Hand-over after visiting a rental house for film equipment.

They want a small first-person-view camera drone with four ducted two-inch propellers, for filming within arm's reach of people and furniture. It goes to a new crew every few days, comes back scuffed and must be ready again next morning. We expect 1,000 a year. It's a mid-priced product, so cost counts, but not ahead of uptime.

It must take what they already own:
- Video unit, 32.5 x 30.5 x 14.5 mm, 28 g, 11.7 W, with M1.6 threads on a 25.5 mm square underneath. Its USB-C port, card slot and link button must stay within reach.
- The unit's camera, 20 mm wide, 8.3 g, with an M2 thread in each side. Crews set its tilt by hand, from level to 35 degrees up, and it must stay there.
- Four-cell packs, 14.8 V, 550 mAh, up to 75 g, about 25 mm wide and 22 mm high, with XT30 plugs. The drone must be able to draw 360 W.
- At times a light action camera, up to 30 g, on the small three-lug M3 mount.
- Stock two-inch propellers with a 1.5 mm bore and two M2 holes 5 mm apart.

Targets:
- Under 250 g in the air with all of that aboard, to stay in the light legal class.
- Fits a case pocket of 140 x 140 x 70 mm with the pack on, aerials and action camera off.
- Full thrust at least three times the heaviest take-off weight.
- Four minutes of hover without the action camera.
- No blade exposed from the side.
- No damage from a 10 g landing or a 20 N push on the nose.
- Crews swap propellers, ducts, camera and video unit with hand keys and no soldering.
- Used indoors and outdoors in dry weather, among dust and hair.

**Design reasoning**

**1. Weight first, because it sets the thrust**

I budget 119 g with video unit and camera. With the aluminium plate chosen below and heavier parts elsewhere, my estimate is nearer 132 g, so I calculate with that. A 75 g pack and a 30 g action camera make 237 g. Three times that is 711 g, or 178 g a rotor. A stock three-blade two-inch propeller should give about 200 g at 60,000 rpm for 16 mN·m, still to be tested.

The load cases are 2.5 N up at each motor, 7.5 N down from the pack (0.075 kg at 10 g) and 20 N rearward on the nose.

**2. Rotors under the plate, pack on top**

With rotors above the plate, a 25 mm wide pack could be only 34 mm long before it covered the discs, so it would need a tower. I hang the motors under one plate and strap the pack on top. The pack shades part of the inlets from 15 mm above them; if that proves to cost more than the 6% of thrust spare at 250 g, a thicker pad must raise it. Thrust then pushes each rotor against a bearing shoulder, not against its retaining clip.

**3. The video unit in the hole between the ducts**

- On top of the plate, with the craft standing on its duct feet, the unit makes the height 26.6 + 1.6 + 14.5 + 28.7 = 71.4 mm. The pocket allows 70.
- Behind the ducts it adds some 30 mm to a 127 mm length, against 140.
- In the middle it fits if turned 45 degrees. Its flats then stand 16.3 mm from the centre, and the duct walls begin at 18. Unturned, its corners would reach 21.

Motors 65 mm apart leave 5 mm between the 60 mm duct lips. That gap takes the receiver, on edge.

The control board is also turned 45 degrees. Its screws then land in the plate's solid centre, not in the arm windows, and it barely overlaps the inlets.

**4. A plate that is stiff before it is light**

The plate is 2 mm 7075-T6. Carbon laminate would save about 6 g, but at equal thickness it is less stiff (about 50 against 72 GPa), and the weight limit has room. Each arm is an open triangle, to let air through. If the narrower bar, 3.8 mm wide, took all the thrust, 2.5 N x 25 mm over 2.5 mm³ gives 25 MPa, against about 500. The first arm resonance is estimated near 290 Hz, or 17,400 rpm, which the rotors pass on the way to hover; to be tested.

**5. One duct moulding, joined by screws**

Four separate rings would each need fixings. One polycarbonate moulding with 1.3 mm walls ties them together, and 1,000 a year carries a mould that needs no slides. The blades lie wholly within its 8.3 mm depth, with just under 1 mm at the tips.

Five aluminium posts join plate and duct. Each stands 1 mm deep in a socket, so sideways knocks don't rest on the screws alone.

**6. Motors: torque against need**

| | Torque per motor |
|---|---|
| Hover at 237 g (59/200 of 16) | 4.7 mN·m |
| Full thrust | 16 mN·m |
| Motor, rated / peak | 10 / 17 mN·m |

At 5,500 rpm/V a motor gives 1.74 mN·m per ampere. Full thrust takes 9.2 A each, 37.6 A in all with the video unit. The XT30 plug is specified for 30 A, and 40 A for seconds, which is more than some makers allow, so full throttle is for seconds only. The control board must enforce that by cutting back to 25 A, which is 6 A a motor plus the video unit, after a time still to be tested. There is no reducer. Two 2 x 5 x 2.5 bearings sit in an aluminium base, with both seats cut in one clamping, because the magnets run 0.2 mm from the stator.

**7. A soft nose**

The camera hood is moulded TPU, so it gives in a bump. Two screws clamp the camera between its cheeks. At 10 g the camera needs about 4 mN·m to hold its tilt (0.8 N x 5 mm), and I expect more than that from friction, to be tested. The lens meets a chin bar at -10 degrees and the roof at 40. The three lugs for the action camera are part of the hood.

**8. Heat and power**

The video unit's 11.7 W leaves through an open floor, slots behind and windows in front. Whether that cools it enough in hover has to be measured. The windows also reach the port, card and button.

One 33 mm board carries the flight controller and four speed controllers. Its transistors lose 4 x 6² x 0.0072 = 1 W at the rated current and 2.9 W at peak, before switching losses. Only the rotors' air cools the board.

**Making**
- Top plate: routed from sheet, black anodised, laser-marked with a warning.
- Duct: injection moulded polycarbonate.
- Hood, antenna socket, receiver holder: injection moulded TPU, with no printed layers to split.
- Video bay: nylon powder printing, since openings on every side would need slides in a mould.
- Posts, motor bases, rotor caps, rotor rings, shafts: turned.
- Battery pad: die cut silicone.
- Control board: ten-layer FR4, etched, placed and reflowed.
- Bought: wound stators, magnets, bearings, propellers, receiver, strap, capacitor, plugs, screws.

**Assembly and service**
1. Build the motors and balance their bells. Screw them under the plate.
2. Solder leads and capacitor to the board on the bench. Pass the leads through the rear left arm window and hang the board on grommets.
3. Solder the phase wires and the battery plug, then fit pad and strap.
4. Fit posts, antenna socket, hood and receiver holder, then the duct and the camera.
5. Plug in the video unit while its bay hangs below. The cables are about 65 and 95 mm long and allow 30 mm of drop. Close the bay and fit the propellers last.

A propeller takes two screws. A duct takes seven screws, two plugs (three with the heat sensor named below) and the video aerial's connector. A motor needs soldering, which is bench work for the rental house.

**Check against the brief**
- Under 250 g: estimated at 237 g, which leaves 13 g for the video aerial, the fuse and the other changes; to be weighed.
- Case pocket: met, 125 x 127 x 61 mm, which leaves 13 mm for a longer hood.
- Three times the weight: 800/237 = 3.4, or 3.2 at 250 g; to be tested.
- Four minutes: 53 W at the shafts, 76 W at 70% efficiency, plus 12 W for video, from 6.5 usable Wh, gives 4.4 minutes, or 4.1 with the spare 13 g used up; to be tested.
- Blades covered from the side: met, with 1.2 mm of duct below them and 3.2 mm above. They are open above and below, so crews must disarm before they reach for the craft: DISARM FIRST is laser-marked in narrow 2 mm letters, 16 mm in all, along the wider bar, 4.8 mm, of three arms, where the pack leaves 17 mm in sight. The battery leads cross the fourth, at the rear left. Fingertip-proof grilles would cost too much: 0.8 mm bars 4 mm apart block a sixth of a face and take about half that share, 8%, of the thrust, and at 250 g only 6% is spare. That leaves this hazard open: 0.4 mm wires, at about 5% a face, have to be tried; on both faces they leave three times the weight only up to 240 g.
- 360 W: 24 A x 14.8 V = 355 W for the motors plus 12 W for video, within the plug's specified 30 A; plug and board temperatures to be tested. The packs' own plugs may be rated lower, which the rental house must tell.
- Tilt: range met (-10 to 40 degrees); holding to be tested.
- Port, card and button: met. The card lies 3 mm inside a window only 7.4 mm high, which alone would call for tweezers. So the bay's floor is cut back to the unit's face below it, 21 mm wide, and a fingertip of some 16 mm comes in from below. The button, sunk in a 2 mm hole, is pressed with the 1.5 mm hand key, which measures 1.73 mm across its corners.
- Packs, stock propellers and action-camera mount: met: strap loop 25 x 22.9 mm and adjustable, XT30 plug, 1.5 mm shaft end, two M2 threads 5 mm apart, three lugs with an M3 hole.
- Nose push: missed from 17 to 37 degrees of tilt, where an upright wall meets the lens before the hood. At other tilts, if the two front screws take it all, 10 N on 4 mm² of TPU is 2.5 MPa; the duct's deck and posts behind them are to be tested.
- 10 g landing: flat, even 23 N on one screw head's 5.8 mm² adds 4 MPa to the bay's 13 from tightening, against about 45; the pack's 7.5 N, over a 50 mm span and 24 mm of width, bends the plate to 6 MPa, against about 500; a landing on one duct foot is to be tested.
- Swaps without soldering: met; camera: six screws, one plug; video unit: eight screws, two plugs, aerial.
- Ready next morning: not shown; a duct and a motor change have to be timed.
- Dust and hair: to be tested; the windings are open and will collect both, so a mesh or a cleaning method has to be worked out.
- Cost: not costed; parts and labour have to be priced.

Other weak spots, all still open:
- The craft stands on four screw heads 25 mm from its centre and tips about 6 degrees before a duct foot touches. Feet 5 mm longer must cut that to 1 degree.
- Near 27 degrees of tilt the lens barrel's rim stands 0.2 mm ahead of the hood, so an upright wall can touch it. The hood's front must stand further ahead of the lens than it gives at 20 N, yet stay out of the picture; how far has to be worked out from a trial of both.
- On the ground the video unit has no moving air and must not run for long. Protection against burns is missed: before the unit can burn a hand, the control board must cut its supply, by a heat sensor in the bay and only while disarmed. The sensor's seat against a unit that crews swap, its wires and a switch in the unit's supply have to be worked out. Since 11.7 W can warm 28 g of aluminium by 28 degrees a minute, the time this leaves before take-off is to be tested.
- The motors have no fuse; pulling the battery plug isolates them. Protection against fire is missed: the plus lead needs a fuse that carries 37.6 A until the control board cuts back, yet opens before the lead burns; its rating has to be worked out.

The model that follows lacks the longer hood and feet, the current limit, the heat sensor with its switch, the fuse and the laser-marked warning. I won't release it without them.

design.py (build123d, millimetres) builds the pieces and their assembly, and ends with product, the parts list, where each made piece names the folder of its shop programs. Its other words: bodies: what moves as one, the first standing still; joins: how the copies of a body hold; joints: a tree, each at 0 in the pose drawn; holds_by: the pair that keeps a setting, or hand, or load; stops: copies that meet at the end of a range; cables: drawn only; order: each copy with the way it comes from, and how far; show: about six seconds of the product at work; in_place: wound, tied or threaded where it sits; yearly: how many are made in a year; spec: the ratings, loads, sizes and flows of such a product; drives: what moves each axis; tools: tool points with their payload; balances: it walks, flies, swims or balances. Part 1 of 2:

FILE: design.py
"""Two-inch ducted pusher quadcopter for filming, four cells. x to the right, y toward the nose, z up."""
import functools
import math

from build123d import *


# ---- Layout
MOTOR_OFFSET = 32.5  # 92 mm motor diagonal
BAY_Z, DUCT_Z, DUCT_TOP = 1.3, 11.7, 20
POST_D, POST_FREE, POST_CHAMFER = 3.5, 10.5, 0.1
POST_SINK, POST_SEAT_D, POST_MOUTH_D, POST_HOLE = 1, 3.56, 3.8, 2.1  # each post stands in a socket of the duct
POST_LENGTH = POST_FREE + POST_SINK
PLATE_T, PLATE_CHAMFER = 2, 0.25
PLATE_Z = DUCT_TOP + POST_FREE
PLATE_TOP = PLATE_Z + PLATE_T
CORNER_R = 25  # bay screws
TAIL_Y = -46
M2, M2_CLEAR, M2_PITCH = 2, 2.2, 0.4
STACK_PITCH = 25.5  # standard square of the control board and the video unit
STACK_R = STACK_PITCH / math.sqrt(2)
STACK_TURN = -45
MOTORS = [(MOTOR_OFFSET * sx, MOTOR_OFFSET * sy) for sx, sy in ((1, -1), (1, 1), (-1, 1), (-1, -1))]
SPIN = [-1, 1, -1, 1]  # seen from above, 1 is anticlockwise
ROTOR_ANGLES = [-12, 20, 50, 3]
CORNERS = [(CORNER_R, 0), (0, CORNER_R), (-CORNER_R, 0), (0, -CORNER_R)]
NOSE_POST, TAIL_POST = CORNERS[1], (0, TAIL_Y)
POSTS = [*CORNERS, TAIL_POST]
STACK = [(STACK_R, 0), (0, STACK_R), (-STACK_R, 0), (0, -STACK_R)]

# ---- Top plate
MOTOR_PCD, PAD_LOBE_R, PAD_CORE_R, SHAFT_RELIEF = 9, 2.3, 5.2, 4.8
POST_LOBE_R, PLATE_BLEND, NOSE_TIP_Y, NOSE_HALF = 2.9, 1.5, 34.5, 6.5
TAIL_ROOT = (6.6, 30)
ARM_EDGE = [(28, 33.5), (33, 27), (20.5, 9), (17, 4.5)]
ARM_WINDOW, WINDOW_R = [(8, 26.4), (29, 29.6), (14, 8), (8, 13.5)], 1.8
STRAP_SLOT, STRAP_Y = (12, 2.2), 13
AERIAL_SLOT, AERIAL_SLOT_Y = (7, 3), -31.5

# ---- Duct
WALL_T, RIB_T = 1.3, 1.5
LIP_R, LIP_LAND, BORE_R, THROAT_Z = 30, 0.7, 26.1, 16
DRAFT = 0.6
FLARE_Z, RIB_BLEND = 15.4, 0.7  # where the wall's outside starts to flare; the radius at the ribs' roots, half a wall
FOOT_H, FOOT_ROOT, FOOT_TIP, FOOT_R, FOOT_ANGLE = 5.8, 11, 8, 2, 45
WAIST_R, SIDE_RIB_X = 13.5, 45
BOSS_D, CORNER_BOSS_D, WEB_FROM, REAR_WEB_TO = 4.8, 5.5, 22.2, 28
TAIL_RIB_Y, TAIL_RIB_Z, TAIL_NOTCH_Z, TAIL_NOTCH_W = -47.2, 13.6, 17.6, 4
DECK_Y, DECK_RIB_Y, DECK_SAG, DECK_HALF, HOOD_BOSS_Z = 60.5, 54, 0.7, 27, 13  # nose deck
HOOD_SCREWS = [(13.2, 57.8), (-13.2, 57.8)]

# ---- Video bay; takes a unit of 32.5 x 30.5 x 14.5
BAY_H, BAY_FLOOR, BAY_TIP_R, BAY_WAIST = DUCT_Z - BAY_Z, 1.6, 2.8, 18.3
VIDEO, VIDEO_R, VIDEO_PLAY = (32.5, 30.5, 14.5), 3, 0.4
BAY_VENT, BAY_VENT_LEAN, BAY_VENT_Z, BAY_VENTS = (5.6, 1.3), 18, 5.6, (-9.5, -5.5, -1.5, 2.5, 6.5)
FLOOR_VENT, FLOOR_VENT_R, PORT_WINDOW = (26, 24), 6, (24, 7.4)
CARD_NOTCH = (21, 8)  # in the floor, from the unit's face outward
# The unit's ports; a USB-C plug's grip is 12.35 x 6.5 at most, a microSD card 11 x 1
PORT_Z, PORT_X, CARD_SLOT, LINK_BUTTON_D = 3.8, 5.6, (1.5, 11.4, 1.2), 2
HARNESS_AT, CAMERA_PLUG_AT, CAMERA_PLUG, CAMERA_TONGUE = (-11, -5), (-6, 3.5), (6, 5, 1.4), (4, 3, 1)  # on the unit's top
M16, M16_CLEAR, M16_HEAD = 1.6, 2, 3  # ISO 273 coarse, for the scatter of a printed floor

# ---- Video antenna socket
SOCKET_T, SOCKET_HALF, SOCKET_FRONT, SOCKET_SHOULDER, SOCKET_TIP_R = 3, 5.9, -27.3, -30.5, 2.7
TUBE_D, TUBE_MOUTH_D, TUBE_BORE, TUBE_Y, TUBE_LEAN, TUBE_LENGTH, TUBE_TAPER, TUBE_BLEND = 7.2, 5.9, 4.2, -32.8, 35, 12.2, 2.6, 0.9
SOCKET_PEG, GRIP_BORE, CABLE_BORE = 1.6, 3.2, 2.5  # the bore narrows to grip an antenna's stem of 3.5

# ---- Receiver holder
COLLAR_D, COLLAR_BORE, COLLAR_H = 6.6, 3.4, 3  # the collar is stretched over the tail post
EAR_X, EAR_T, EAR_Y, EAR_DEPTH, EAR_H, EAR_HOLE, EAR_R = 10.3, 3.5, -60.5, 8, 11.4, 4.8, 1.8
HOLDER_ARM = [(0, -43), (3.5, -43.4), (13.8, -56.5), (13.8, -58), (10.3, -58), (2.4, -48.2), (0, -48.2)]
SLEEVE_W, SLEEVE_FROM, SLEEVE_TO, SLEEVE_Z, SLEEVE_WALL, SLEEVE_FLOOR = 4.7, -43.3, -30.6, 5.8, 1.1, 1
GUIDE_D, GUIDE_AT = 1.6, (2.5, -49)
RECEIVER, SLEEVE_DRAIN = (2.6, 10.5, 18), (1.5, 6)
PLAY = 0.25

# ---- Camera hood
HOOD_HALF, HOOD_TOP_HALF, HOOD_SHOULDER_Z, HOOD_TOP = 12.4, 9.5, 36, 48
HOOD_BACK_HALF, HOOD_BACK_Y, HOOD_FULL_Y, HOOD_BASE_T, HOOD_BAR_Y = 9.6, 27.5, 40, 2, 55
LUG_Y, LUG_R, LUG_T, LUG_GAP, LUG_HOLE = 32.5, 5, 3, 3.2, 3.2  # the small three-lug M3 mount of light action cameras
LUG_Z, LUG_SEAT_D, LUG_NUT = HOOD_TOP - LUG_R, 6.2, 5.45  # a flat seat for an ISO 4762 M3 head, and a pocket that grips its nut
HOOD_FRONT, ROOF_END = 62.5, 51
HOOD_CHIN = [(NOSE_TIP_Y + 1, PLATE_TOP), (HOOD_FULL_Y - 2, PLATE_Z - 2), (51, DUCT_TOP), (61, DUCT_TOP), (61.4, 25.4), (HOOD_FRONT, 31)]  # the parting line; it leans 4 degrees or more
HOOD_SIDE = [*HOOD_CHIN, (HOOD_FRONT, 35), (60, 41), (ROOF_END, 41.5), (ROOF_END, 47.5), (LUG_Y, HOOD_TOP), (HOOD_BACK_Y, LUG_Z), (HOOD_BACK_Y, PLATE_TOP)]
ROOF_SHOULDER, ROOF_CROWN = 42, 46
CAMERA_Y, CAMERA_Z, CAMERA_SWING, TILT = 47, 32.2, 11.9, (-10, 40)  # the lens meets the chin bar and the roof's brow
CAMERA, CAMERA_R, LENS_D, LENS_LENGTH = (20, 11, 20), 3.5, 16, 8.5
CHEEK_T, CHEEK_PAD_D, CHEEK_RECESS_D = 1.4, 7, 4.5  # where the camera's screws clamp
HOOD_EAR_R, HOOD_EAR_H, HOOD_TAB_W, HOOD_TAB_T = 3.2, 4, 7, 2.9
NUT_SLOT_W, NUT_SLOT_H = 3.95, 3.4  # grips an M2 lock nut by its flats

# ---- Battery pad and strap
PAD_T, PAD_WIDE, PAD_LONG, PAD_R = 3, (27.4, 12), (18.4, 24), 1
STRAP_W, STRAP_T, FACING_T, STRAP_TOP, STRAP_REAR_R, STRAP_FRONT_R, STRAP_TIP_Z = 10, 1, 0.8, 58.9, 9, 4, 44.8
BUCKLE_W, BUCKLE_H, BUCKLE_WIRE, EYE_LENGTH = 13, 5.5, 1.2, 5
STITCH, STITCH_PITCH, STITCH_X = (1.3, 0.45), 2.1, 3.4

# ---- Motor 1205, 5500 KV; heights from the mounting face toward the propeller
BASE_D, BASE_T, BASE_LOBE_W, BASE_CORNER_R, BASE_CHAMFER, NECK_D = 12.2, 2.3, 3.2, 1.6, 0.4, 6.8
STATOR_D, STATOR_H, STATOR_Z, TUBE_OD, BASE_BORE = 12, 5, 4.8, 6.2, 4.2
STATOR_TOP = STATOR_Z + STATOR_H
TEETH, TOOTH_W, YOKE_D, SHOE_T, SLOT_MOUTH = 9, 1.3, 7.8, 0.45, 0.8
COIL_R, COIL_L, COIL_W, COIL_END = 4.1, 1.3, 2.8, 1.2
BEARING_D, BEARING_W, RACE_D, SHAFT_D = 5, 2.5, 3.1, 2  # MR52ZZ
POLES, AIR_GAP, MAGNET_W, COMB_H = 12, 0.2, 2.8, 0.8
CAP_FIT_D, CAP_PRESS, CAP_LEAD, PUTTY_ARC, PUTTY_H = 14.4, 0.03, 0.3, 20, 0.6
GLUE, SEAT_LEAD, SEAT_D = 0.02, 0.15, BEARING_D - 0.01
RING_D, RING_END_D, RING_BORE, RING_Z, WINDOW_Z, SEAT_Z = 16.1, 15.7, 14.6, 3.9, 11, 13.1
CLAW_W, CLAW_R, CLAW_LAND, CLAW_NOTCH = 5, 5.4, 0.3, 3.5
CLAW_ROOT_Z, CLAW_KNEE, CLAW_TIP_Z = 11.8, 12.1, 12.6
CAP_SEAT_R, CAP_RIM_R, CAP_WEB_Z, CAP_BOSS_D, CAP_BOSS_Z, CAP_NOSE_D = 5.3, 6.2, 11.3, 7.8, 10.2, 2.9
CAP_VENT_D, CAP_VENT_R = 2, 5.05
SHAFT_PRESS, STUB_D, STUB_LENGTH, SHAFT_TAIL, SHAFT_CHAMFER = 0.02, 1.5, 4, 1.4, 0.15
SHIM_D, SHIM_T, CLIP_D, CWALL_T, GROOVE_D, GROOVE_W = 3, 0.2, 4, 0.4, 1.5, 0.45  # DIN 6799

# ---- Propeller, a stock two-inch one with three blades: about 200 g of thrust for 16 mN m at 60,000 rpm; the owner fits them
HUB_D, HUB_H, PROP_SCREW_PITCH, BLADES = 9.4, 5.2, 5, 3
BLADE = [(3.2, 4.6, 2.6, 1.6), (8, 6.4, 3.4, 1.1), (13, 7.8, 3.7, 0.85), (18, 8, 3.4, 0.7), (22.5, 6.8, 2.5, 0.55), (25.1, 3.6, 1.2, 0.35)]  # radius, width, rise, thickness
AEROFOIL = [(-0.5, 0.55), (0, 0.88), (0.4, 1), (0.75, 0.82), (0.94, 0.45)]  # place across the blade, share of its thickness
BLADE_CAMBER, TRAILING_EDGE = 0.04, 0.15
HUB_POCKET_D, HUB_POCKET_Y, HUB_FLOOR = 2.2, 2.7, 1.2

# ---- Control board; its own x points to the rear right, its y to the front right
BOARD, BOARD_T, BOARD_Z, BOARD_HOLE = 33, 1.6, 25.4, 3
BOARD_TOP = BOARD_Z + BOARD_T
GROMMET_D, GROMMET_FOOT = 4.5, 1.2
PAD_EDGE, PHASE_ALONG = 15.1, (2.5, 5.5, 8.5)
PHASE_PADS = [[(PAD_EDGE, t) for t in PHASE_ALONG], [(t, PAD_EDGE) for t in PHASE_ALONG], [(-PAD_EDGE, -t) for t in PHASE_ALONG], [(-t, -PAD_EDGE) for t in PHASE_ALONG]]
PLUS_PAD, MINUS_PAD, LEAD_HOLE = (5.6, -14.3), (1.2, -14.3), 2.3
JOINT_D, JOINT_H = 1.8, 1.2
USB, USB_MOUTH, USB_Y = (7.3, 8.9, 3.2), 17.2, -5.1
JST, JST_Y, JST_PLUG, JST_GRIP = (4.3, 8, 2.9), 5, (2, 7, 2.8), 0.03  # SH, six pins at 1 mm
SUR, SUR_MOUTH, SUR_PLUG, SUR_TONGUE, SUR_PITCH = (2.7, 5.4, 1.75), 15.7, (1.2, 4.6, 1.6), (2, 4, 1.1), 0.8  # JST SUR, four pins, over the USB socket
CAN_D, CAN_LENGTH, CAN_AT, CAN_LEG, CAN_LEG_PITCH = 6.3, 8, (-8, -27, 23.8), 0.6, 2.5
BED_H, BED_LAP, BED_REACH = 3.2, 1, 3.3  # the epoxy that holds the capacitor

# ---- Battery lead
XT30, XT30_PITCH, XT30_AT, XT30_RISE, XT30_SWING = (11, 10.2, 5.2), 5, (-36.7, -22, 47.4), 28, 12
LEAD_D, SHRINK_D, SHRINK_LENGTH, LEAD_END = 2.8, 3.4, 13, (1.8, 1.2)
RED_WAY, BLACK_WAY = [(-11.6, -18.4, 29.9), (-16.3, -20.7, 35.3)], [(-14, -15.3, 30.2), (-18.8, -16.9, 35)]
WIRE_D, THIN_WIRE_D, RECEIVER_WIRE_D, CAMERA_CABLE_D = 1, 0.6, 0.4, 1.2
WRAP, WRAP_AT, WRAP_ANGLE = (8, 4.2, 2.2), (23.6, 18.6), 55
KNURLS, KNURL_DEPTH = 20, 0.1  # on the socket screws' heads

UP = (Align.CENTER, Align.CENTER, Align.MIN)
DOWN = (Align.CENTER, Align.CENTER, Align.MAX)
SLOPE = math.tan(math.radians(DRAFT))


def on_board(x, y, z):
    """A point of the control board's plane, in the craft's frame."""
    return tuple(Vector(x, y, z).rotate(Axis.Z, STACK_TURN))


def turned(points):
    """A solid of revolution about z from its (radius, height) outline."""
    with BuildPart() as part:
        with BuildSketch(Plane.XZ) as outline:
            Polygon(*points, align=None)
        revolve(outline.sketch, axis=Axis.Z)
    return part.part


def sharp_corners(sketch):
    """The vertices of a sketch at which its outline is not tangent."""
    found = []
    for v in sketch.vertices():
        ways = [e.tangent_at(end) for e in sketch.edges() for end in (0, 1) if (e.position_at(end) - Vector(v)).length < 1e-5]
        if len(ways) == 2 and abs(ways[0].dot(ways[1])) < 0.999:
            found.append(v)
    return found


# ================= Airframe
def make_top_plate():
    with BuildPart() as plate:
        with BuildSketch() as outline:
            side = [TAIL_ROOT, *ARM_EDGE]
            half = [(POST_LOBE_R - 0.1, TAIL_Y), *[(x, -y) for x, y in side], (CORNER_R, -POST_LOBE_R), (CORNER_R, POST_LOBE_R), *side[::-1], (NOSE_HALF, NOSE_TIP_Y)]
            Polygon(*half, *[(-x, y) for x, y in half[::-1]], align=None)
            with Locations(POSTS[0], POSTS[2]):
                Circle(POST_LOBE_R)
            with Locations(TAIL_POST):
                Circle(POST_LOBE_R - 0.1)
            with Locations(*MOTORS):
                Circle(PAD_CORE_R)
                with PolarLocations(MOTOR_PCD / 2, 4):
                    Circle(PAD_LOBE_R)
            fillet(sharp_corners(outline.sketch), PLATE_BLEND)
        extrude(amount=PLATE_T)
        with BuildSketch() as windows:
            Polygon(*ARM_WINDOW[::-1], align=None)
            fillet(windows.vertices(), WINDOW_R)
            mirror(about=Plane.XZ)
            mirror(about=Plane.YZ)
            with Locations((0, STRAP_Y), (0, -STRAP_Y)):
                SlotOverall(STRAP_SLOT[0] + 0.4, STRAP_SLOT[1])
            with Locations((0, AERIAL_SLOT_Y)):
                SlotOverall(*AERIAL_SLOT, rotation=90)
        extrude(amount=PLATE_T, mode=Mode.SUBTRACT)
        chamfer(plate.edges().group_by(Axis.Z)[-1], PLATE_CHAMFER)
        with Locations(*MOTORS):
            Hole(SHAFT_RELIEF / 2)
            with PolarLocations(MOTOR_PCD / 2, 4):
                Hole(M2_CLEAR / 2)
        with Locations(*POSTS, *STACK):
            Hole(M2_CLEAR / 2)
    return plate.part


def ring_inside():
    """The duct's inner face from its lower rim to its lip, as (radius, height): a drafted bore and a bell mouth."""
    throat = BORE_R + (THROAT_Z - DUCT_Z) * SLOPE
    return (BORE_R, DUCT_Z), (throat, THROAT_Z), (throat + 0.9, DUCT_TOP - 1.5), (LIP_R - LIP_LAND, DUCT_TOP)


def duct_air():
    """The air inside one duct ring."""
    rim, throat, flare, lip = ring_inside()
    with BuildPart() as air:
        with BuildSketch(Plane.XZ):
            with BuildLine():
                Polyline(lip, (0, DUCT_TOP), (0, DUCT_Z), rim, throat)
                ThreePointArc(throat, flare, lip)
            make_face()
        revolve(axis=Axis.Z)
    return air.part


def duct_foot():
    """A landing foot under the ring's wall, on +x."""
    tip = DUCT_Z - FOOT_H
    with BuildPart() as foot:
        add(turned([(BORE_R, DUCT_Z), (BORE_R + FOOT_H * SLOPE, tip), (BORE_R + WALL_T - FOOT_H * SLOPE, tip), (BORE_R + WALL_T, DUCT_Z)]))
        with BuildSketch(Plane.YZ) as shape:
            half = [(FOOT_TIP / 2, tip), (FOOT_ROOT / 2, DUCT_Z), (FOOT_ROOT, DUCT_Z), (FOOT_ROOT, DUCT_Z + 1)]
            Polygon(*half, *[(-y, z) for y, z in half[::-1]], align=None)
            fillet([v for v in shape.vertices() if abs(v.X) < FOOT_ROOT - 1], FOOT_R)
        extrude(amount=LIP_R, mode=Mode.INTERSECT)
    return foot.part


def duct_rib(length, bottom):
    """A drafted rib along x that hangs from the duct's top face."""
    with BuildPart() as rib:
        with BuildSketch(Plane.YZ):
            root = RIB_T / 2 + (DUCT_TOP - bottom) * SLOPE
            Polygon((-RIB_T / 2, bottom), (RIB_T / 2, bottom), (root, DUCT_TOP), (-root, DUCT_TOP), align=None)
        extrude(amount=length / 2, both=True)
    return rib.part


def rib_roots(duct):
    """The edges in which the ribs' drafted flanks meet the rings and the webs."""
    flanks = [face for face in duct.faces().filter_by(GeomType.PLANE) if math.isclose(face.normal_at().Z, -math.sin(math.radians(DRAFT)), abs_tol=1e-6)]
    return [edge for face in flanks for edge in face.edges().sort_by(Axis.Z)[1:]]


def tail_notch():
    """The room over the tail bridge, between the lips, where the receiver holder's arms lie."""
    with BuildPart() as notch:
        with BuildSketch(Plane.XY.offset(TAIL_NOTCH_Z)):
            with Locations((0, TAIL_RIB_Y)):
                Rectangle(MOTOR_OFFSET, TAIL_NOTCH_W)
            with Locations(*MOTORS):
                Circle(LIP_R, mode=Mode.SUBTRACT)
        extrude(amount=DUCT_TOP - TAIL_NOTCH_Z)
    return notch.part


def post_sockets():
    """The room for the posts' ends, each with its lead-in."""
    with BuildPart() as sockets:
        with Locations(*[(x, y, DUCT_TOP) for x, y in POSTS]):
            add(turned([(0, -POST_SINK), (POST_SEAT_D / 2, -POST_SINK), (POST_SEAT_D / 2 + 0.7 * POST_SINK * SLOPE, -0.3 * POST_SINK), (POST_MOUTH_D / 2, 0), (0, 0)]))
    return sockets.part


@functools.cache
def make_duct():
    outside = BORE_R + WALL_T
    shoulder, knee = ((outside + (z - DUCT_Z) * SLOPE, z) for z in (FLARE_Z, DUCT_TOP - WALL_T))
    waist_x = MOTOR_OFFSET + math.sqrt((LIP_R + WAIST_R) ** 2 - MOTOR_OFFSET ** 2)
    tangent_x = MOTOR_OFFSET + (waist_x - MOTOR_OFFSET) * LIP_R / (LIP_R + WAIST_R)
    tangent_y = MOTOR_OFFSET * WAIST_R / (LIP_R + WAIST_R)
    with BuildPart() as blank:
        with BuildSketch(Plane.XZ):
            with BuildLine():
                Polyline((LIP_R, DUCT_TOP - WALL_T), (LIP_R, DUCT_TOP), (0, DUCT_TOP), (0, DUCT_Z), (outside, DUCT_Z), shoulder)
                Bezier(shoulder, knee, (LIP_R, DUCT_TOP - WALL_T), weights=[1, 0.7, 1])
            make_face()
        revolve(axis=Axis.Z)
    with BuildPart() as duct:
        with Locations(*MOTORS):
            add(blank.part)
        for x, y in MOTORS:
            with Locations((x, y)):
                add(duct_foot(), rotation=(0, 0, math.copysign(FOOT_ANGLE if x > 0 else 180 - FOOT_ANGLE, y)))
        # Webs between the lips: the two sides, the nose deck and the rear post
        with BuildSketch(Plane.XY.offset(DUCT_TOP - WALL_T)):
            with BuildLine():
                Polyline((tangent_x, tangent_y), (MOTOR_OFFSET, MOTOR_OFFSET / 2), (WEB_FROM, MOTOR_OFFSET / 2), (WEB_FROM, -MOTOR_OFFSET / 2), (MOTOR_OFFSET, -MOTOR_OFFSET / 2), (tangent_x, -tangent_y))
                ThreePointArc((tangent_x, -tangent_y), (waist_x - WAIST_R, 0), (tangent_x, tangent_y))
            make_face()
            mirror(about=Plane.YZ)
            with BuildLine():
                Polyline((DECK_HALF, DECK_Y + DECK_SAG), (DECK_HALF, WEB_FROM), (-DECK_HALF, WEB_FROM), (-DECK_HALF, DECK_Y + DECK_SAG))
                ThreePointArc((-DECK_HALF, DECK_Y + DECK_SAG), (0, DECK_Y), (DECK_HALF, DECK_Y + DECK_SAG))
            make_face()
            with Locations((0, -(WEB_FROM + REAR_WEB_TO) / 2)):
                Rectangle(MOTOR_OFFSET / 2, REAR_WEB_TO - WEB_FROM)
            # The tail bridge is blended into a web too, which its notch then takes away
            with Locations((0, TAIL_RIB_Y)):
                Rectangle(MOTOR_OFFSET, TAIL_NOTCH_W)
        extrude(amount=WALL_T)
        # Ribs from ring to ring
        with PolarLocations(CORNER_R, 4):
            add(duct_rib(MOTOR_OFFSET / 2, DUCT_Z + 1), rotation=(0, 0, 90))
        with PolarLocations(SIDE_RIB_X, 2):
            add(duct_rib(MOTOR_OFFSET * 0.7, DUCT_Z + 0.5), rotation=(0, 0, 90))
        with Locations((0, DECK_RIB_Y)):
            add(duct_rib(MOTOR_OFFSET * 1.3, DUCT_Z + 0.5))
        with Locations((0, TAIL_RIB_Y)):
            add(duct_rib(MOTOR_OFFSET * 0.9, TAIL_RIB_Z + 0.1))
        fillet(rib_roots(duct), RIB_BLEND)
        add(tail_notch(), mode=Mode.SUBTRACT)
        # Screw bosses
        bosses = [(at, DUCT_Z, CORNER_BOSS_D, POST_HOLE) for at in CORNERS] + [(TAIL_POST, TAIL_RIB_Z, BOSS_D, POST_HOLE)] + [(at, HOOD_BOSS_Z, BOSS_D, M2_CLEAR) for at in HOOD_SCREWS]
        for (x, y), bottom, d, hole in bosses:
            high = DUCT_TOP - bottom
            with Locations((x, y, bottom)):
                Cone(d / 2 - high * SLOPE, d / 2, high, align=UP)
                Cone(hole / 2 + high * SLOPE, hole / 2, high, align=UP, mode=Mode.SUBTRACT)
        add(post_sockets(), mode=Mode.SUBTRACT)
        with Locations(*MOTORS):
            add(duct_air(), mode=Mode.SUBTRACT)
    return duct.part


def make_post():
    with BuildPart() as post:
        Cylinder(POST_D / 2, POST_LENGTH, align=UP)
        chamfer(post.edges().filter_by(GeomType.CIRCLE), POST_CHAMFER)
        Hole(M2 / 2)
    return post.part


def bay_star(inset):
    """The bay's outline: four round tips joined by hollow sides."""
    r = BAY_TIP_R - inset
    a = Vector(CORNER_R, 0) + Vector(r, 0).rotate(Axis.Z, 64)
    with BuildSketch() as star:
        with BuildLine():
            for k in range(4):
                turn = lambda p: Vector(p).rotate(Axis.Z, 90 * k)
                ThreePointArc(turn((a.X, -a.Y)), turn((CORNER_R + r, 0)), turn(a))
                ThreePointArc(turn(a), turn(Vector(BAY_WAIST - inset, 0).rotate(Axis.Z, 45)), turn((a.Y, a.X)))
        make_face()
    return star.sketch


def make_video_bay():
    wall = lambda angle, z: Plane(Vector(VIDEO[0] / 2, 0, z).rotate(Axis.Z, angle), x_dir=Vector(0, 1, 0).rotate(Axis.Z, angle), z_dir=Vector(1, 0, 0).rotate(Axis.Z, angle))
    with BuildPart() as bay:
        extrude(bay_star(0), amount=BAY_H)
        chamfer(bay.edges().group_by(Axis.Z)[0], 0.3)
        with BuildSketch(Plane.XY.offset(BAY_FLOOR)):
            RectangleRounded(VIDEO[0] + 2 * VIDEO_PLAY, VIDEO[0] + 2 * VIDEO_PLAY, VIDEO_R, rotation=STACK_TURN)
        extrude(amount=BAY_H, mode=Mode.SUBTRACT)
        # Slanted cooling slots in the two rear walls
        for angle, hand in ((-45, 1), (-135, -1)):
            with BuildSketch(wall(angle, BAY_VENT_Z)):
                with Locations(*[(hand * t, 0) for t in BAY_VENTS]):
                    SlotOverall(*BAY_VENT, rotation=90 + hand * BAY_VENT_LEAN)
            extrude(amount=5, mode=Mode.SUBTRACT)
        # The front walls are open to the propellers' wash: the right one at the unit's USB port and card, the left one at its link button
        for angle in (45, 135):
            with BuildSketch(wall(angle, BAY_FLOOR + PORT_WINDOW[1] / 2)):
                RectangleRounded(*PORT_WINDOW, 1)
            extrude(amount=6, mode=Mode.SUBTRACT)
        # The unit lies on a rim, with its underside bare
        with BuildSketch():
            RectangleRounded(*FLOOR_VENT, FLOOR_VENT_R, rotation=STACK_TURN)
            # Below the card the floor is cut back, to let a fingertip in
            with Locations(on_board(0, (VIDEO[1] + CARD_NOTCH[1]) / 2, 0)[:2]):
                RectangleRounded(*CARD_NOTCH, 1, rotation=STACK_TURN)
        extrude(amount=BAY_FLOOR, mode=Mode.SUBTRACT)
        with Locations(*CORNERS):
            Hole(M2_CLEAR / 2)
        with Locations(*[Location((x, y, 0), (180, 0, 0)) for x, y in STACK]):
            CounterSinkHole(M16_CLEAR / 2, M16_HEAD / 2 + 0.1, BAY_FLOOR, 90)
    return bay.part


TUBE_PLACE = Location((0, TUBE_Y, 0), (TUBE_LEAN, 0, 0))


def socket_bore(beyond=0):
    """A wide mouth leads the antenna's stem into the grip; its cable goes on past a shoulder, into the plate's slot."""
    low, high = -SOCKET_T, TUBE_LENGTH + 1 + beyond
    return TUBE_PLACE * turned([(0, low), (CABLE_BORE / 2, low), (CABLE_BORE / 2 + 0.05, SOCKET_T), (GRIP_BORE / 2, SOCKET_T), (GRIP_BORE / 2 + 0.05, TUBE_LENGTH - TUBE_TAPER),
                                (TUBE_BORE / 2, TUBE_LENGTH), (TUBE_BORE / 2, high), (0, high)])


def make_antenna_socket():
    with BuildPart() as socket:
        with BuildSketch() as foot:
            half = [(SOCKET_TIP_R, TAIL_Y), (SOCKET_HALF, SOCKET_SHOULDER), (SOCKET_HALF, SOCKET_FRONT)]
            Polygon(*half, *[(-x, y) for x, y in half[::-1]], align=None)
            fillet(foot.vertices().group_by(Axis.Y)[-1], 1)
            with Locations((0, TAIL_Y)):
                Circle(SOCKET_TIP_R)
        extrude(amount=SOCKET_T)
        with Locations(TUBE_PLACE):
            add(turned([(0, -4), (TUBE_D / 2, -4), (TUBE_D / 2, TUBE_LENGTH - TUBE_TAPER), (TUBE_MOUTH_D / 2, TUBE_LENGTH), (0, TUBE_LENGTH)]))
        fillet(socket.faces().filter_by(Plane.XY).filter_by_position(Axis.Z, SOCKET_T - PLAY, SOCKET_T + PLAY)[0].inner_wires()[0].edges(), TUBE_BLEND)
        add(socket_bore(), mode=Mode.SUBTRACT)
        with Locations(TAIL_POST):
            Cylinder(M2_CLEAR / 2, SOCKET_T, align=UP, mode=Mode.SUBTRACT)
        split(bisect_by=Plane.XY)
        # A peg in the slot's front end keeps the socket from turning on its screw
        with Locations((0, AERIAL_SLOT_Y + (AERIAL_SLOT[0] - AERIAL_SLOT[1]) / 2, 0)):
            Cylinder(AERIAL_SLOT[1] / 2 - PLAY, SOCKET_PEG, align=DOWN)
    return socket.part


EYE_Z = DUCT_TOP + COLLAR_H - EAR_H + EAR_DEPTH / 2


def sleeve_room():
    """The receiver's room in its sleeve, with the notch for its wires and the drain under it."""
    width, middle = SLEEVE_W - 2 * SLEEVE_WALL, (SLEEVE_TO + SLEEVE_FROM) / 2
    with BuildPart() as room:
        with Locations((0, middle, PLATE_Z)):
            Box(width, SLEEVE_TO - SLEEVE_FROM - 2 * SLEEVE_WALL, PLATE_Z - SLEEVE_Z - SLEEVE_FLOOR, align=DOWN)
            Box(*SLEEVE_DRAIN, PLATE_Z - SLEEVE_Z, align=DOWN)
        with Locations((0, SLEEVE_TO, PLATE_Z)):
            Box(width, 4 * SLEEVE_WALL, PLATE_Z - BOARD_Z, align=DOWN)
    return room.part


def make_receiver_holder():
    top = DUCT_TOP + COLLAR_H
    with BuildPart() as holder:
        # Two arms reach over the tail bridge; lying between the lips, they keep the holder from turning
        with BuildSketch(Plane.XY.offset(top)):
            Polygon(*HOLDER_ARM[::-1], align=None)
            mirror(about=Plane.YZ)
        extrude(amount=TAIL_NOTCH_Z + PLAY - top)
        with Locations(*[(x, y, DUCT_TOP) for x, y in MOTORS]):
            Cylinder(LIP_R + PLAY, DUCT_TOP, align=DOWN, mode=Mode.SUBTRACT)
        with Locations((0, TAIL_Y, DUCT_TOP)):
            Box(BOSS_D + 2 * PLAY, 2 * COLLAR_D, DUCT_TOP, align=DOWN, mode=Mode.SUBTRACT)
            Cylinder(COLLAR_D / 2, COLLAR_H, align=UP)
        with Locations((*GUIDE_AT, DUCT_TOP)):
            Cylinder(GUIDE_D / 2, COLLAR_H, align=UP)
        # Ears that bend aside to take a T antenna
        with BuildSketch(Plane.YZ.offset(EAR_X)):
            with Locations((EAR_Y, top - EAR_H / 2)):
                ear = Rectangle(EAR_DEPTH, EAR_H)
                fillet(ear.vertices().group_by(Axis.Y)[0], EAR_R)
            with Locations((EAR_Y, EYE_Z)):
                Circle(EAR_HOLE / 2, mode=Mode.SUBTRACT)
        mirror(extrude(amount=EAR_T), about=Plane.YZ)
        # Upright sleeve that grips the receiver, between the rear ducts; it bears on the plate, as the collar does on the duct
        with Locations((0, (SLEEVE_TO + SLEEVE_FROM) / 2, SLEEVE_Z)):
            Box(SLEEVE_W, SLEEVE_TO - SLEEVE_FROM, PLATE_Z - SLEEVE_Z, align=UP)
        add(sleeve_room(), mode=Mode.SUBTRACT)
        with Locations((0, TAIL_Y, DUCT_TOP)):
            Cylinder(COLLAR_BORE / 2, COLLAR_H, align=UP, mode=Mode.SUBTRACT)
    return holder.part


def hood_side_holes(side):
    """What enters the hood from its right (1) or left (-1): the lugs' hole and seat, the camera screw's hole and recess, and the nut's slot."""
    far, seat, (x, y) = 3 * HOOD_HALF, 1.5 * LUG_T + LUG_GAP, HOOD_SCREWS[0]
    with BuildPart() as holes:
        for at, d, start in (((LUG_Y, LUG_Z), LUG_HOLE, 0), ((CAMERA_Y, CAMERA_Z), M2_CLEAR, CAMERA[0] / 2), ((CAMERA_Y, CAMERA_Z), CHEEK_RECESS_D, CAMERA[0] / 2 + CHEEK_T)):
            with BuildSketch(Plane.YZ.offset(side * start)):
                with Locations(at):
                    Circle(d / 2)
            extrude(amount=side * (far - start))
        with BuildSketch(Plane.YZ.offset(side * seat)):
            with Locations((LUG_Y, LUG_Z)):
                if side > 0:
                    Circle(LUG_SEAT_D / 2)
                else:
                    RegularPolygon(LUG_NUT / 2, 6, major_radius=False, rotation=30)
        extrude(amount=side * (far - seat))
        with BuildSketch(Plane.XY.offset(DUCT_TOP + HOOD_BASE_T)):
            with Locations((side * x, y)):
                RegularPolygon(NUT_SLOT_W / 2, 6, major_radius=False)
            with Locations((side * (x + far) / 2, y)):
                Rectangle(far - x, NUT_SLOT_W)
        extrude(amount=NUT_SLOT_H)
    return holes.part


def camera_room():
    """The room in which the camera tilts, under an arched roof whose brow lies along the lens at full tilt."""
    inner, front, crown, tilt = CAMERA[0] / 2 + PLAY, HOOD_FRONT + 1, CAMERA_Z + CAMERA_SWING, math.radians(TILT[1])
    brow = [(CAMERA_Y + ((z - CAMERA_Z) * math.cos(tilt) - LENS_D / 2) / math.sin(tilt), z) for z in (HOOD_TOP, crown)]
    with BuildPart() as room:
        with BuildSketch(Plane.YZ):
            with Locations((CAMERA_Y, CAMERA_Z)):
                Circle(CAMERA_SWING)
            Polygon((CAMERA_Y, DUCT_TOP), (HOOD_BAR_Y - 1, DUCT_TOP), (HOOD_BAR_Y, DUCT_TOP + HOOD_BASE_T), (front, DUCT_TOP + HOOD_BASE_T), (front, HOOD_TOP), *brow, (CAMERA_Y, crown), align=None)
        extrude(amount=inner, both=True)
        with BuildSketch(Plane.XZ):
            with BuildLine():
                Polyline((inner, ROOF_SHOULDER), (inner, 0), (-inner, 0), (-inner, ROOF_SHOULDER))
                ThreePointArc((-inner, ROOF_SHOULDER), (0, ROOF_CROWN), (inner, ROOF_SHOULDER))
            make_face()
        extrude(amount=-front, mode=Mode.INTERSECT)
    return room.part


def make_camera_hood():
    with BuildPart() as hood:
        with BuildSketch(Plane.YZ):
            Polygon(*HOOD_SIDE, align=None)
            with Locations((LUG_Y, LUG_Z)):
                Circle(LUG_R)
        extrude(amount=HOOD_HALF, both=True)
        # The cheeks draw in toward the top and toward the back
        with BuildSketch(Plane.XZ):
            with BuildLine():
                Polyline((0, HOOD_TOP), (0, 0), (HOOD_HALF, 0), (HOOD_HALF, HOOD_SHOULDER_Z))
                TangentArc((HOOD_HALF, HOOD_SHOULDER_Z), (HOOD_TOP_HALF, HOOD_TOP), tangent=(0, 1))
                Line((HOOD_TOP_HALF, HOOD_TOP), (0, HOOD_TOP))
            make_face()
            mirror(about=Plane.YZ)
        extrude(amount=-HOOD_FRONT, mode=Mode.INTERSECT)
        with BuildSketch():
            with BuildLine():
                Polyline((HOOD_BACK_HALF - 2, HOOD_BACK_Y), (0, HOOD_BACK_Y), (0, HOOD_FRONT), (HOOD_HALF, HOOD_FRONT), (HOOD_HALF, HOOD_FULL_Y))
                TangentArc((HOOD_HALF, HOOD_FULL_Y), (HOOD_BACK_HALF - 2, HOOD_BACK_Y), tangent=(0, -1))
            make_face()
            mirror(about=Plane.YZ)
        extrude(amount=HOOD_TOP, mode=Mode.INTERSECT)
        # Two ears on the nose deck, clear of the camera's way out, and a tab under the nose post's screw
        with BuildSketch(Plane.XY.offset(DUCT_TOP)):
            with Locations((0, HOOD_SCREWS[0][1])):
                SlotCenterToCenter(2 * HOOD_SCREWS[0][0], 2 * HOOD_EAR_R)
        extrude(amount=HOOD_EAR_H)
        with BuildSketch(Plane.XY.offset(PLATE_TOP)):
            with Locations((0, (CORNER_R + HOOD_BACK_Y + 2) / 2)):
                SlotCenterToCenter(HOOD_BACK_Y + 2 - CORNER_R, HOOD_TAB_W, rotation=90)
            with Locations(NOSE_POST):
                Circle(M2_CLEAR / 2, mode=Mode.SUBTRACT)
        extrude(amount=HOOD_TAB_T)
        add(camera_room(), mode=Mode.SUBTRACT)
        # Slots between the three lugs
        with BuildSketch(Plane.YZ.offset(LUG_T / 2)):
            with Locations((LUG_Y, LUG_Z)):
                Circle(LUG_R + 0.4)
                Rectangle(2 * LUG_R + 0.8, LUG_R + 1, align=(Align.CENTER, Align.MIN))
        mirror(extrude(amount=LUG_GAP, mode=Mode.SUBTRACT), about=Plane.YZ, mode=Mode.SUBTRACT)
        # The camera turns between two pads with sloping rims
        with Locations(*[Location((side * CAMERA[0] / 2, CAMERA_Y, CAMERA_Z), (0, side * 90, 0)) for side in (1, -1)]):
            Cone(CHEEK_PAD_D / 2, CHEEK_PAD_D / 2 + 1, 2 * PLAY, align=UP)
        for side in (1, -1):
            add(hood_side_holes(side), mode=Mode.SUBTRACT)
        with Locations(*[(x, y, DUCT_TOP) for x, y in HOOD_SCREWS]):
            Cylinder(M2_CLEAR / 2, HOOD_BASE_T, align=UP, mode=Mode.SUBTRACT)
    return hood.part


def make_battery_pad():
    with BuildPart() as pad:
        with BuildSketch() as outline:
            Rectangle(*PAD_WIDE)
            Rectangle(*PAD_LONG)
            fillet(outline.vertices(), PAD_R)
        extrude(amount=PAD_T)
    return pad.part


# ================= Motor and propeller
def make_motor_base():
    seat, lead = SEAT_D / 2, SEAT_LEAD
    with BuildPart() as base:
        add(turned([(seat, lead), (seat + lead, 0), (BASE_D / 2 - BASE_CHAMFER, 0), (BASE_D / 2, BASE_CHAMFER), (BASE_D / 2, BASE_T), (NECK_D / 2, BASE_T), (NECK_D / 2, STATOR_Z),
                    (TUBE_OD / 2, STATOR_Z), (TUBE_OD / 2, STATOR_TOP - lead), (TUBE_OD / 2 - lead, STATOR_TOP), (seat + lead, STATOR_TOP), (seat, STATOR_TOP - lead), (seat, STATOR_TOP - BEARING_W),
                    (BASE_BORE / 2, STATOR_TOP - BEARING_W), (BASE_BORE / 2, BEARING_W), (seat, BEARING_W)]))
        # Four lobes are left between four milled bays
        with BuildSketch() as bays:
            with PolarLocations(0, 4):
                with Locations((BASE_LOBE_W / 2, BASE_LOBE_W / 2)):
                    Rectangle(BASE_D, BASE_D, align=(Align.MIN, Align.MIN))
            fillet(bays.vertices().sort_by_distance((0, 0))[:4], 2 * BASE_CORNER_R)
        extrude(amount=BASE_T, mode=Mode.SUBTRACT)
        with PolarLocations(MOTOR_PCD / 2, 4):
            Cylinder(M2 / 2, BASE_T, align=UP, mode=Mode.SUBTRACT)
    return base.part


def make_stator_core():
    with BuildPart() as core:
        with BuildSketch(Plane.XY.offset(STATOR_Z)):
            Circle(STATOR_D / 2)
            Circle(STATOR_D / 2 - SHOE_T, mode=Mode.SUBTRACT)
            with PolarLocations(STATOR_D / 2, TEETH, start_angle=180 / TEETH):
                Rectangle(4 * SHOE_T, SLOT_MOUTH, mode=Mode.SUBTRACT)
            with PolarLocations(0, TEETH):
                Rectangle(STATOR_D / 2 - SHOE_T / 2, TOOTH_W, align=(Align.MIN, Align.CENTER))
            Circle(YOKE_D / 2)
            Circle(TUBE_OD / 2 + GLUE, mode=Mode.SUBTRACT)
        extrude(amount=STATOR_H)
    return core.part


def make_stator_winding():
    """Nine coils, linked by the wire that crosses from tooth to tooth."""
    with BuildPart() as coil:
        with BuildSketch(Plane.YZ.offset(COIL_R)):
            with Locations((0, STATOR_Z + STATOR_H / 2)):
                RectangleRounded(COIL_W, STATOR_H + 2 * COIL_END, 1.2)
        extrude(amount=COIL_L - 0.05)
        fillet(coil.faces().sort_by(Axis.X)[-1].edges(), 0.4)
        with Locations((COIL_R, 0, STATOR_Z)):
            Box(2 * STATOR_H, TOOTH_W, STATOR_H, align=UP, mode=Mode.SUBTRACT)
    with BuildPart() as winding:
        with PolarLocations(0, TEETH):
            add(coil.part)
        add(turned([(COIL_R - 0.4, STATOR_Z - 0.9), (COIL_R + 0.5, STATOR_Z - 0.9), (COIL_R + 0.5, STATOR_Z - 0.3), (COIL_R - 0.4, STATOR_Z - 0.3)]))
    return winding.part


def make_tube(outside, bore, length):
    with BuildPart() as tube:
        Cylinder(outside / 2, length, align=UP)
        Hole(bore / 2)
    return tube.part


def make_bearing_outer():
    return make_tube(BEARING_D, RACE_D + 0.1, BEARING_W)


def make_bearing_inner():
    return make_tube(RACE_D, SHAFT_D, BEARING_W)


def make_shim():
    return make_tube(SHIM_D, SHAFT_D + 0.05, SHIM_T)


def make_shaft_clip():
    with BuildPart() as clip:
        with BuildSketch():
            Circle(CLIP_D / 2)
            Circle(GROOVE_D / 2, mode=Mode.SUBTRACT)
            Polygon((0, 0.6), (0.5, 0.64), (CLIP_D / 2, 1), (CLIP_D / 2, -1), (0.5, -0.64), (0, -0.6), align=None, mode=Mode.SUBTRACT)
        extrude(amount=CWALL_T)
    return clip.part


def make_rotor_ring():
    with BuildPart() as ring:
        with BuildSketch(Plane.XZ):
            with BuildLine():
                ThreePointArc((RING_END_D / 2, RING_Z), (RING_D / 2, (RING_Z + CLAW_KNEE) / 2), (RING_END_D / 2, CLAW_KNEE))
                Polyline((RING_END_D / 2, CLAW_KNEE), (CLAW_R + CLAW_LAND, SEAT_Z), (CLAW_R, SEAT_Z), (CLAW_R, CLAW_TIP_Z), (CAP_FIT_D / 2, CLAW_ROOT_Z), (CAP_FIT_D / 2, STATOR_TOP + CAP_LEAD),
                         (RING_BORE / 2, STATOR_TOP), (RING_BORE / 2, RING_Z + SEAT_LEAD), (RING_BORE / 2 + SEAT_LEAD, RING_Z), (RING_END_D / 2, RING_Z))
            make_face()
        revolve(axis=Axis.Z)
        # Four windows leave four forked claws round the cap
        with BuildSketch(Plane.XY.offset(WINDOW_Z)):
            with PolarLocations(0, 4):
                with Locations((CLAW_W / 2, CLAW_W / 2)):
                    Rectangle(RING_D, RING_D, align=(Align.MIN, Align.MIN))
            with PolarLocations(CLAW_R, 4):
                Circle(CLAW_NOTCH / 2)
        extrude(amount=SEAT_Z, mode=Mode.SUBTRACT)
    return ring.part


def make_rotor_cap():
    rim, comb = (CAP_FIT_D + CAP_PRESS) / 2, STATOR_TOP - COMB_H
    with BuildPart() as cap:
        add(turned([(SHAFT_D / 2, STATOR_TOP), (CAP_NOSE_D / 2, STATOR_TOP), (CAP_NOSE_D / 2, CAP_BOSS_Z), (CAP_BOSS_D / 2, CAP_BOSS_Z), (CAP_BOSS_D / 2, CAP_WEB_Z), (CAP_RIM_R, CAP_WEB_Z),
                    (CAP_RIM_R, comb), (rim, comb), (rim, CLAW_ROOT_Z), (CAP_SEAT_R, CLAW_TIP_Z), (CAP_SEAT_R, SEAT_Z), (SHAFT_D / 2 + 0.1, SEAT_Z), (SHAFT_D / 2, SEAT_Z - 0.1)]))
        # The rim ends in a comb, whose twelve gaps space the magnets and stop their ends
        with BuildSketch(Plane.XY.offset(comb)):
            with PolarLocations(CAP_RIM_R, POLES):
                Rectangle(MAGNET_W, MAGNET_W + 2 * GLUE)
        extrude(amount=COMB_H, mode=Mode.SUBTRACT)
        with PolarLocations(PROP_SCREW_PITCH / 2, 2):
            Cylinder(M2 / 2, SEAT_Z, align=UP, mode=Mode.SUBTRACT)
        with PolarLocations(CAP_VENT_R, 4, start_angle=45):
            Cylinder(CAP_VENT_D / 2, SEAT_Z, align=UP, mode=Mode.SUBTRACT)
    return cap.part


def make_magnet():
    with BuildPart() as magnet:
        with BuildSketch(Plane.XY.offset(STATOR_Z)):
            Circle(RING_BORE / 2 - GLUE)
            Circle(STATOR_D / 2 + AIR_GAP, mode=Mode.SUBTRACT)
            Rectangle(RING_BORE, MAGNET_W, align=(Align.MIN, Align.CENTER), mode=Mode.INTERSECT)
        extrude(amount=STATOR_H)
    return magnet.part


def make_balancing_putty():
    """A dab inside the ring's open end; the balancer gives its place and its size, a few milligrams."""
    with BuildPart() as putty:
        with BuildSketch(Plane.XZ):
            with Locations((RING_BORE / 2, STATOR_Z)):
                Rectangle(PUTTY_H, PUTTY_H, align=(Align.MAX, Align.MAX))
        revolve(axis=Axis.Z, revolution_arc=PUTTY_ARC)
    return putty.part


def make_motor_shaft():
    r, seat, end, c = SHAFT_D / 2, (SHAFT_D + SHAFT_PRESS) / 2, SEAT_Z + STUB_LENGTH, SHAFT_CHAMFER
    with BuildPart() as shaft:
        add(turned([(0, -SHAFT_TAIL), (r - c, -SHAFT_TAIL), (r, c - SHAFT_TAIL), (r, -SHIM_T - GROOVE_W), (GROOVE_D / 2, -SHIM_T - GROOVE_W), (GROOVE_D / 2, -SHIM_T), (r, -SHIM_T),
                    (r, STATOR_TOP), (seat, STATOR_TOP + 0.2), (seat, SEAT_Z), (STUB_D / 2, SEAT_Z), (STUB_D / 2, end - c), (STUB_D / 2 - c, end), (0, end)]))
    return shaft.part


def blade_line(width, rise, hand, across):
    """A point (y, z) of a blade section's camber line; across runs from -1 at the trailing to 1 at the leading edge."""
    return Vector(hand * across * width / 2, HUB_H / 2 + across * rise / 2 + BLADE_CAMBER * width * (1 - across ** 2))

def make_propeller(hand):
    with BuildPart() as blade:
        for radius, width, rise, thickness in BLADE:
            with BuildSketch(Plane.YZ.offset(radius)):
                with BuildLine():
                    shape = [(-1, TRAILING_EDGE), *[(across, share * thickness) for across, share in AEROFOIL]]
                    back, face = ([blade_line(width, rise, hand, across) + (0, side * t / 2) for across, t in shape] for side in (1, -1))
                    Spline(*back)
                    ThreePointArc(back[-1], blade_line(width, rise, hand, 1), face[-1])
                    Spline(*face)
                    Line(face[0], back[0])
                make_face()
        loft()
    with BuildPart() as propeller:
        with PolarLocations(0, BLADES, start_angle=90):
            add(blade.part)
        add(turned([(0, 0), (HUB_D / 2, 0), (HUB_D / 2 - HUB_H * SLOPE, HUB_H), (0, HUB_H)]))
        Hole(STUB_D / 2 + 0.01)
        with PolarLocations(PROP_SCREW_PITCH / 2, 2):
            Hole(M2_CLEAR / 2)
        with PolarLocations(HUB_POCKET_Y, 2, start_angle=90):
            Cylinder(HUB_POCKET_D / 2, HUB_H - HUB_FLOOR, align=UP, mode=Mode.SUBTRACT)
    return propeller.part


def make_propeller_anticlockwise():
    return make_propeller(1)


def make_propeller_clockwise():
    return make_propeller(-1)


# ================= Electrics
def make_control_board():
    with BuildPart() as board:
        with BuildSketch():
            RectangleRounded(BOARD, BOARD, (BOARD - STACK_PITCH) / 2)
            with GridLocations(STACK_PITCH, STACK_PITCH, 2, 2):
                Circle(BOARD_HOLE / 2, mode=Mode.SUBTRACT)
            with Locations(PLUS_PAD, MINUS_PAD):
                Circle(LEAD_HOLE / 2, mode=Mode.SUBTRACT)
        extrude(amount=BOARD_T)
    return board.part


def make_grommet():
    r, top = GROMMET_D / 2, PLATE_Z - BOARD_Z
    return turned([(M2 / 2 + 0.03, -GROMMET_FOOT), (r - 0.4, -GROMMET_FOOT), (r, -GROMMET_FOOT / 2), (r, 0), (BOARD_HOLE / 2, 0), (BOARD_HOLE / 2, BOARD_T), (r, BOARD_T), (r, top), (M2 / 2 + 0.03, top)])


def make_usb_socket():
    """USB type C receptacle; the origin lies above its mouth, on the face that is soldered."""
    depth, width, height = USB
    mouth = Plane.YZ.shift_origin((0, 0, -height / 2))
    with BuildPart() as socket:
        with BuildSketch(mouth):
            RectangleRounded(width, height, 1.25)
        extrude(amount=-depth)
        with BuildSketch(mouth):
            RectangleRounded(width - 0.6, height - 0.6, 1)
        extrude(amount=1 - depth, mode=Mode.SUBTRACT)
    return socket.part


def make_usb_tongue():
    depth, width, height = USB
    with BuildPart() as tongue:
        with BuildSketch(Plane.YZ.shift_origin((0, 0, -height / 2)).offset(1 - depth)):
            RectangleRounded(width - 0.6, height - 0.6, 1)
        extrude(amount=depth - 4)
        with Locations((-depth / 2, 0, -height / 2)):
            Box(depth - 2, 6.7, 0.7)
    return tongue.part


def make_video_socket():
    with BuildPart() as socket:
        Box(*JST, align=(Align.MIN, Align.CENTER, Align.MAX))
        with Locations((0, 0, -JST[2] / 2)):
            Box(2 * (JST[0] - 1.3), JST_PLUG[1] - 0.4, JST[2] - 0.9, mode=Mode.SUBTRACT)
    return socket.part


def make_video_plug():
    with BuildPart() as plug:
        with Locations((0, 0, -JST[2] / 2)):
            Box(*JST_PLUG, align=(Align.MAX, Align.CENTER, Align.CENTER))
            Box(JST[0] - 1.3, JST_PLUG[1] - 0.4 + JST_GRIP, JST[2] - 0.9, align=(Align.MIN, Align.CENTER, Align.CENTER))
    return plug.part


def make_receiver_socket():
    """The origin lies under its mouth, on the face that is soldered."""
    with BuildPart() as socket:
        Box(*SUR, align=(Align.MAX, Align.CENTER, Align.MIN))
        with Locations((0, 0, SUR[2] / 2)):
            Box(*SUR_TONGUE, align=(Align.MAX, Align.CENTER, Align.CENTER), mode=Mode.SUBTRACT)
    return socket.part


def make_receiver_plug():
    with BuildPart() as plug:
        with Locations((0, 0, SUR[2] / 2)):
            Box(*SUR_PLUG, align=(Align.MIN, Align.CENTER, Align.CENTER))
            Box(SUR_TONGUE[0], SUR_TONGUE[1] + JST_GRIP, SUR_TONGUE[2], align=(Align.MAX, Align.CENTER, Align.CENTER))
    return plug.part


def make_camera_plug():
    with BuildPart() as plug:
        Box(*CAMERA_PLUG, align=UP)
        chamfer(plug.edges().group_by(Axis.Z)[-1], 0.3)
        Box(CAMERA_TONGUE[0] + JST_GRIP, *CAMERA_TONGUE[1:], align=DOWN)
    return plug.part


def make_motor_joint():
    """The bead of solder over a phase wire's end, under the board."""
    with BuildPart() as bead:
        Cylinder(JOINT_D / 2, JOINT_H, align=DOWN)
        fillet(bead.edges().group_by(Axis.Z)[0], JOINT_D / 2 - 0.1)
    return bead.part


@functools.cache
def make_capacitor():
    """The can lies fore and aft; its two legs run to the battery pads under the board."""
    r = CAN_D / 2
    with BuildPart() as capacitor:
        with Locations(Location(CAN_AT, (-90, 0, 0))):
            add(turned([(0, 0), (r - 0.4, 0), (r, 0.4), (r, CAN_LENGTH - 2), (r - 0.3, CAN_LENGTH - 1.5), (r, CAN_LENGTH - 1), (r, CAN_LENGTH - 0.3), (r - 0.3, CAN_LENGTH), (0, CAN_LENGTH)]))
        for side, pad in ((1, PLUS_PAD), (-1, MINUS_PAD)):
            root = Vector(CAN_AT) + (side * CAN_LEG_PITCH / 2, CAN_LENGTH - 0.5, 0)
            joint = Vector(on_board(*pad, BOARD_Z))
            way = joint - (0, 0, 0.6) - root
            with BuildSketch(Plane(root, z_dir=way)):
                Circle(CAN_LEG / 2)
            extrude(amount=way.length)
            with Locations(joint):
                Cone(CAN_LEG, LEAD_HOLE / 2 + 0.4, 1.1, align=DOWN)
    return capacitor.part


def make_capacitor_bed():
    """Epoxy that takes in the can's foot and both its legs, and bonds them to the board's underside."""
    x, foot, half, edge = CAN_AT[0], CAN_AT[1] + CAN_LENGTH - BED_LAP, CAN_D / 2 + 0.6, -BOARD / 2
    lands = [on_board(u, v, 0)[:2] for u, v in ((PLUS_PAD[0] + 1.8, edge + BED_REACH), (MINUS_PAD[0] - 1.8, edge + BED_REACH), (MINUS_PAD[0] - 1.8, edge))]
    with BuildPart() as bed:
        with BuildSketch(Plane.XY.offset(BOARD_Z - BED_H)) as outline:
            Polygon((x - half, foot), (x + half, foot), *lands, align=None)
            fillet(outline.vertices(), 1)
        extrude(amount=BED_H)
        fillet(bed.edges().group_by(Axis.Z)[0], 0.8)
        add(make_capacitor(), mode=Mode.SUBTRACT)
    return bed.part


PLUG_PLANE = Plane(XT30_AT, x_dir=Vector(-1, 0, 0).rotate(Axis.Y, XT30_RISE).rotate(Axis.Z, XT30_SWING), z_dir=Vector(0, 0, 1).rotate(Axis.Y, XT30_RISE).rotate(Axis.Z, XT30_SWING))


def make_battery_plug():
    """XT30 plug along x from its back; the flat side, +y, is plus."""
    length, width, height = XT30
    with BuildPart() as plug:
        for inset, start, mode in ((0, 0, Mode.ADD), (0.55, 4, Mode.SUBTRACT)):
            with BuildSketch(Plane.YZ.offset(start)) as section:
                Rectangle(width - 2 * inset, height - 2 * inset)
                chamfer(section.vertices().group_by(Axis.X)[0], 1.5 - 0.6 * inset)
                fillet(section.vertices().group_by(Axis.X)[-1], 0.7 - inset)
            extrude(amount=length - start, mode=mode)
        with Locations((2.2, 0, height / 2), (2.2, 0, -height / 2)):
            Box(2.2, width, 0.7, mode=Mode.SUBTRACT)
        with BuildSketch(Plane.YZ):
            with GridLocations(XT30_PITCH, 0, 2, 1):
                Circle(1)
        extrude(amount=length - 0.8)
    return plug.part


def make_lead(pad, way, side):
    """A battery lead from its pad on the board to its cup in the plug, with its shrink sleeve."""
    out = Vector(on_board(0, -1, 0))
    heading = (out + (0, 0, 0.45)).normalized()
    start = Vector(on_board(pad[0], -BOARD / 2 - 0.7, BOARD_TOP + 0.8))
    cup = PLUG_PLANE.from_local_coords((0, side * XT30_PITCH / 2, 0))
    sleeve = cup - PLUG_PLANE.x_dir * SHRINK_LENGTH
    with BuildPart() as lead:
        with BuildLine() as path:
            Spline(start, *way, sleeve, tangents=(heading, PLUG_PLANE.x_dir))
        with BuildSketch(Plane(start, z_dir=heading)):
            Circle(LEAD_D / 2)
        sweep(path=path.line)
        with BuildSketch(Plane(cup, z_dir=-PLUG_PLANE.x_dir)):
            Circle(SHRINK_D / 2)
        extrude(amount=SHRINK_LENGTH + 0.3)
        with Locations(Location(on_board(pad[0], pad[1] - 1, BOARD_TOP), (0, 0, STACK_TURN))):
            Box(LEAD_END[0], 4.4, LEAD_END[1], align=UP)
        # The strands turn down into the pad's hole, which the solder fills
        with Locations(on_board(*pad, BOARD_Z)):
            Cylinder(LEAD_HOLE / 2 - GLUE, BOARD_T + LEAD_END[1] / 2, align=UP)
    return lead.part


def make_plus_lead():
    return make_lead(PLUS_PAD, RED_WAY, 1)


def make_minus_lead():
    return make_lead(MINUS_PAD, BLACK_WAY, -1)


def make_wire_wrap():
    with BuildPart() as wrap:
        with BuildSketch(Plane.YZ.shift_origin((0, 0, -WRAP[2] / 2))):
            RectangleRounded(WRAP[1], WRAP[2], 0.8)
            RectangleRounded(WRAP[1] - 0.6, WRAP[2] - 0.6, 0.5, mode=Mode.SUBTRACT)
        extrude(amount=WRAP[0] / 2, both=True)
    return wrap.part


def make_receiver():
    with BuildPart() as receiver:
        Box(*RECEIVER, align=UP)
        fillet(receiver.edges().filter_by(Axis.Z), 0.8)
    return receiver.part


def make_video_unit():
    with BuildPart() as unit:
        with BuildSketch():
            RectangleRounded(VIDEO[0], VIDEO[1], VIDEO_R)
        extrude(amount=VIDEO[2])
        chamfer(unit.edges().group_by(Axis.Z)[-1], 0.6)
        with GridLocations(STACK_PITCH, STACK_PITCH, 2, 2):
            Cylinder(M16 / 2, 4, align=UP, mode=Mode.SUBTRACT)
        # USB-C port and card slot in one side, the link button in the next, and two sockets on top
        with BuildSketch(Plane.XZ.offset(-VIDEO[1] / 2)):
            with Locations((-PORT_X, PORT_Z)):
                RectangleRounded(USB[1] - 0.5, USB[2] - 0.6, 1)
        extrude(amount=USB[0] - 1, mode=Mode.SUBTRACT)
        with Locations((PORT_X, VIDEO[1] / 2, PORT_Z)):
            Box(CARD_SLOT[1], 2 * CARD_SLOT[0], CARD_SLOT[2], mode=Mode.SUBTRACT)
        with Locations((-VIDEO[0] / 2, 0, PORT_Z)):
            Cylinder(LINK_BUTTON_D / 2, 1, rotation=(0, 90, 0), mode=Mode.SUBTRACT)
        with Locations((*HARNESS_AT, VIDEO[2])):
            Box(JST[2] - 0.9, JST_PLUG[1] - 0.4, JST[0] - 1.3, align=DOWN, mode=Mode.SUBTRACT)
        with Locations((*CAMERA_PLUG_AT, VIDEO[2])):
            Box(*CAMERA_TONGUE, align=DOWN, mode=Mode.SUBTRACT)
    return unit.part


def make_camera():
    """It looks along y; the origin lies on its tilt axis."""
    with BuildPart() as camera:
        with BuildSketch(Plane.XZ):
            RectangleRounded(CAMERA[0], CAMERA[2], CAMERA_R)
        extrude(amount=CAMERA[1] / 2, both=True)
        r, front = LENS_D / 2, CAMERA[1] / 2 + LENS_LENGTH
        add(turned([(0, 0), (r, 0), (r, front - 0.8), (r - 0.8, front), (r - 2, front), (r - 2.5, front - 1), (r - 5, front - 0.4), (0, front - 0.2)]), rotation=(-90, 0, 0))
        with GridLocations(CAMERA[0], 0, 2, 1):
            Cylinder(M2 / 2, 7, rotation=(0, 90, 0), mode=Mode.SUBTRACT)
    return camera.part
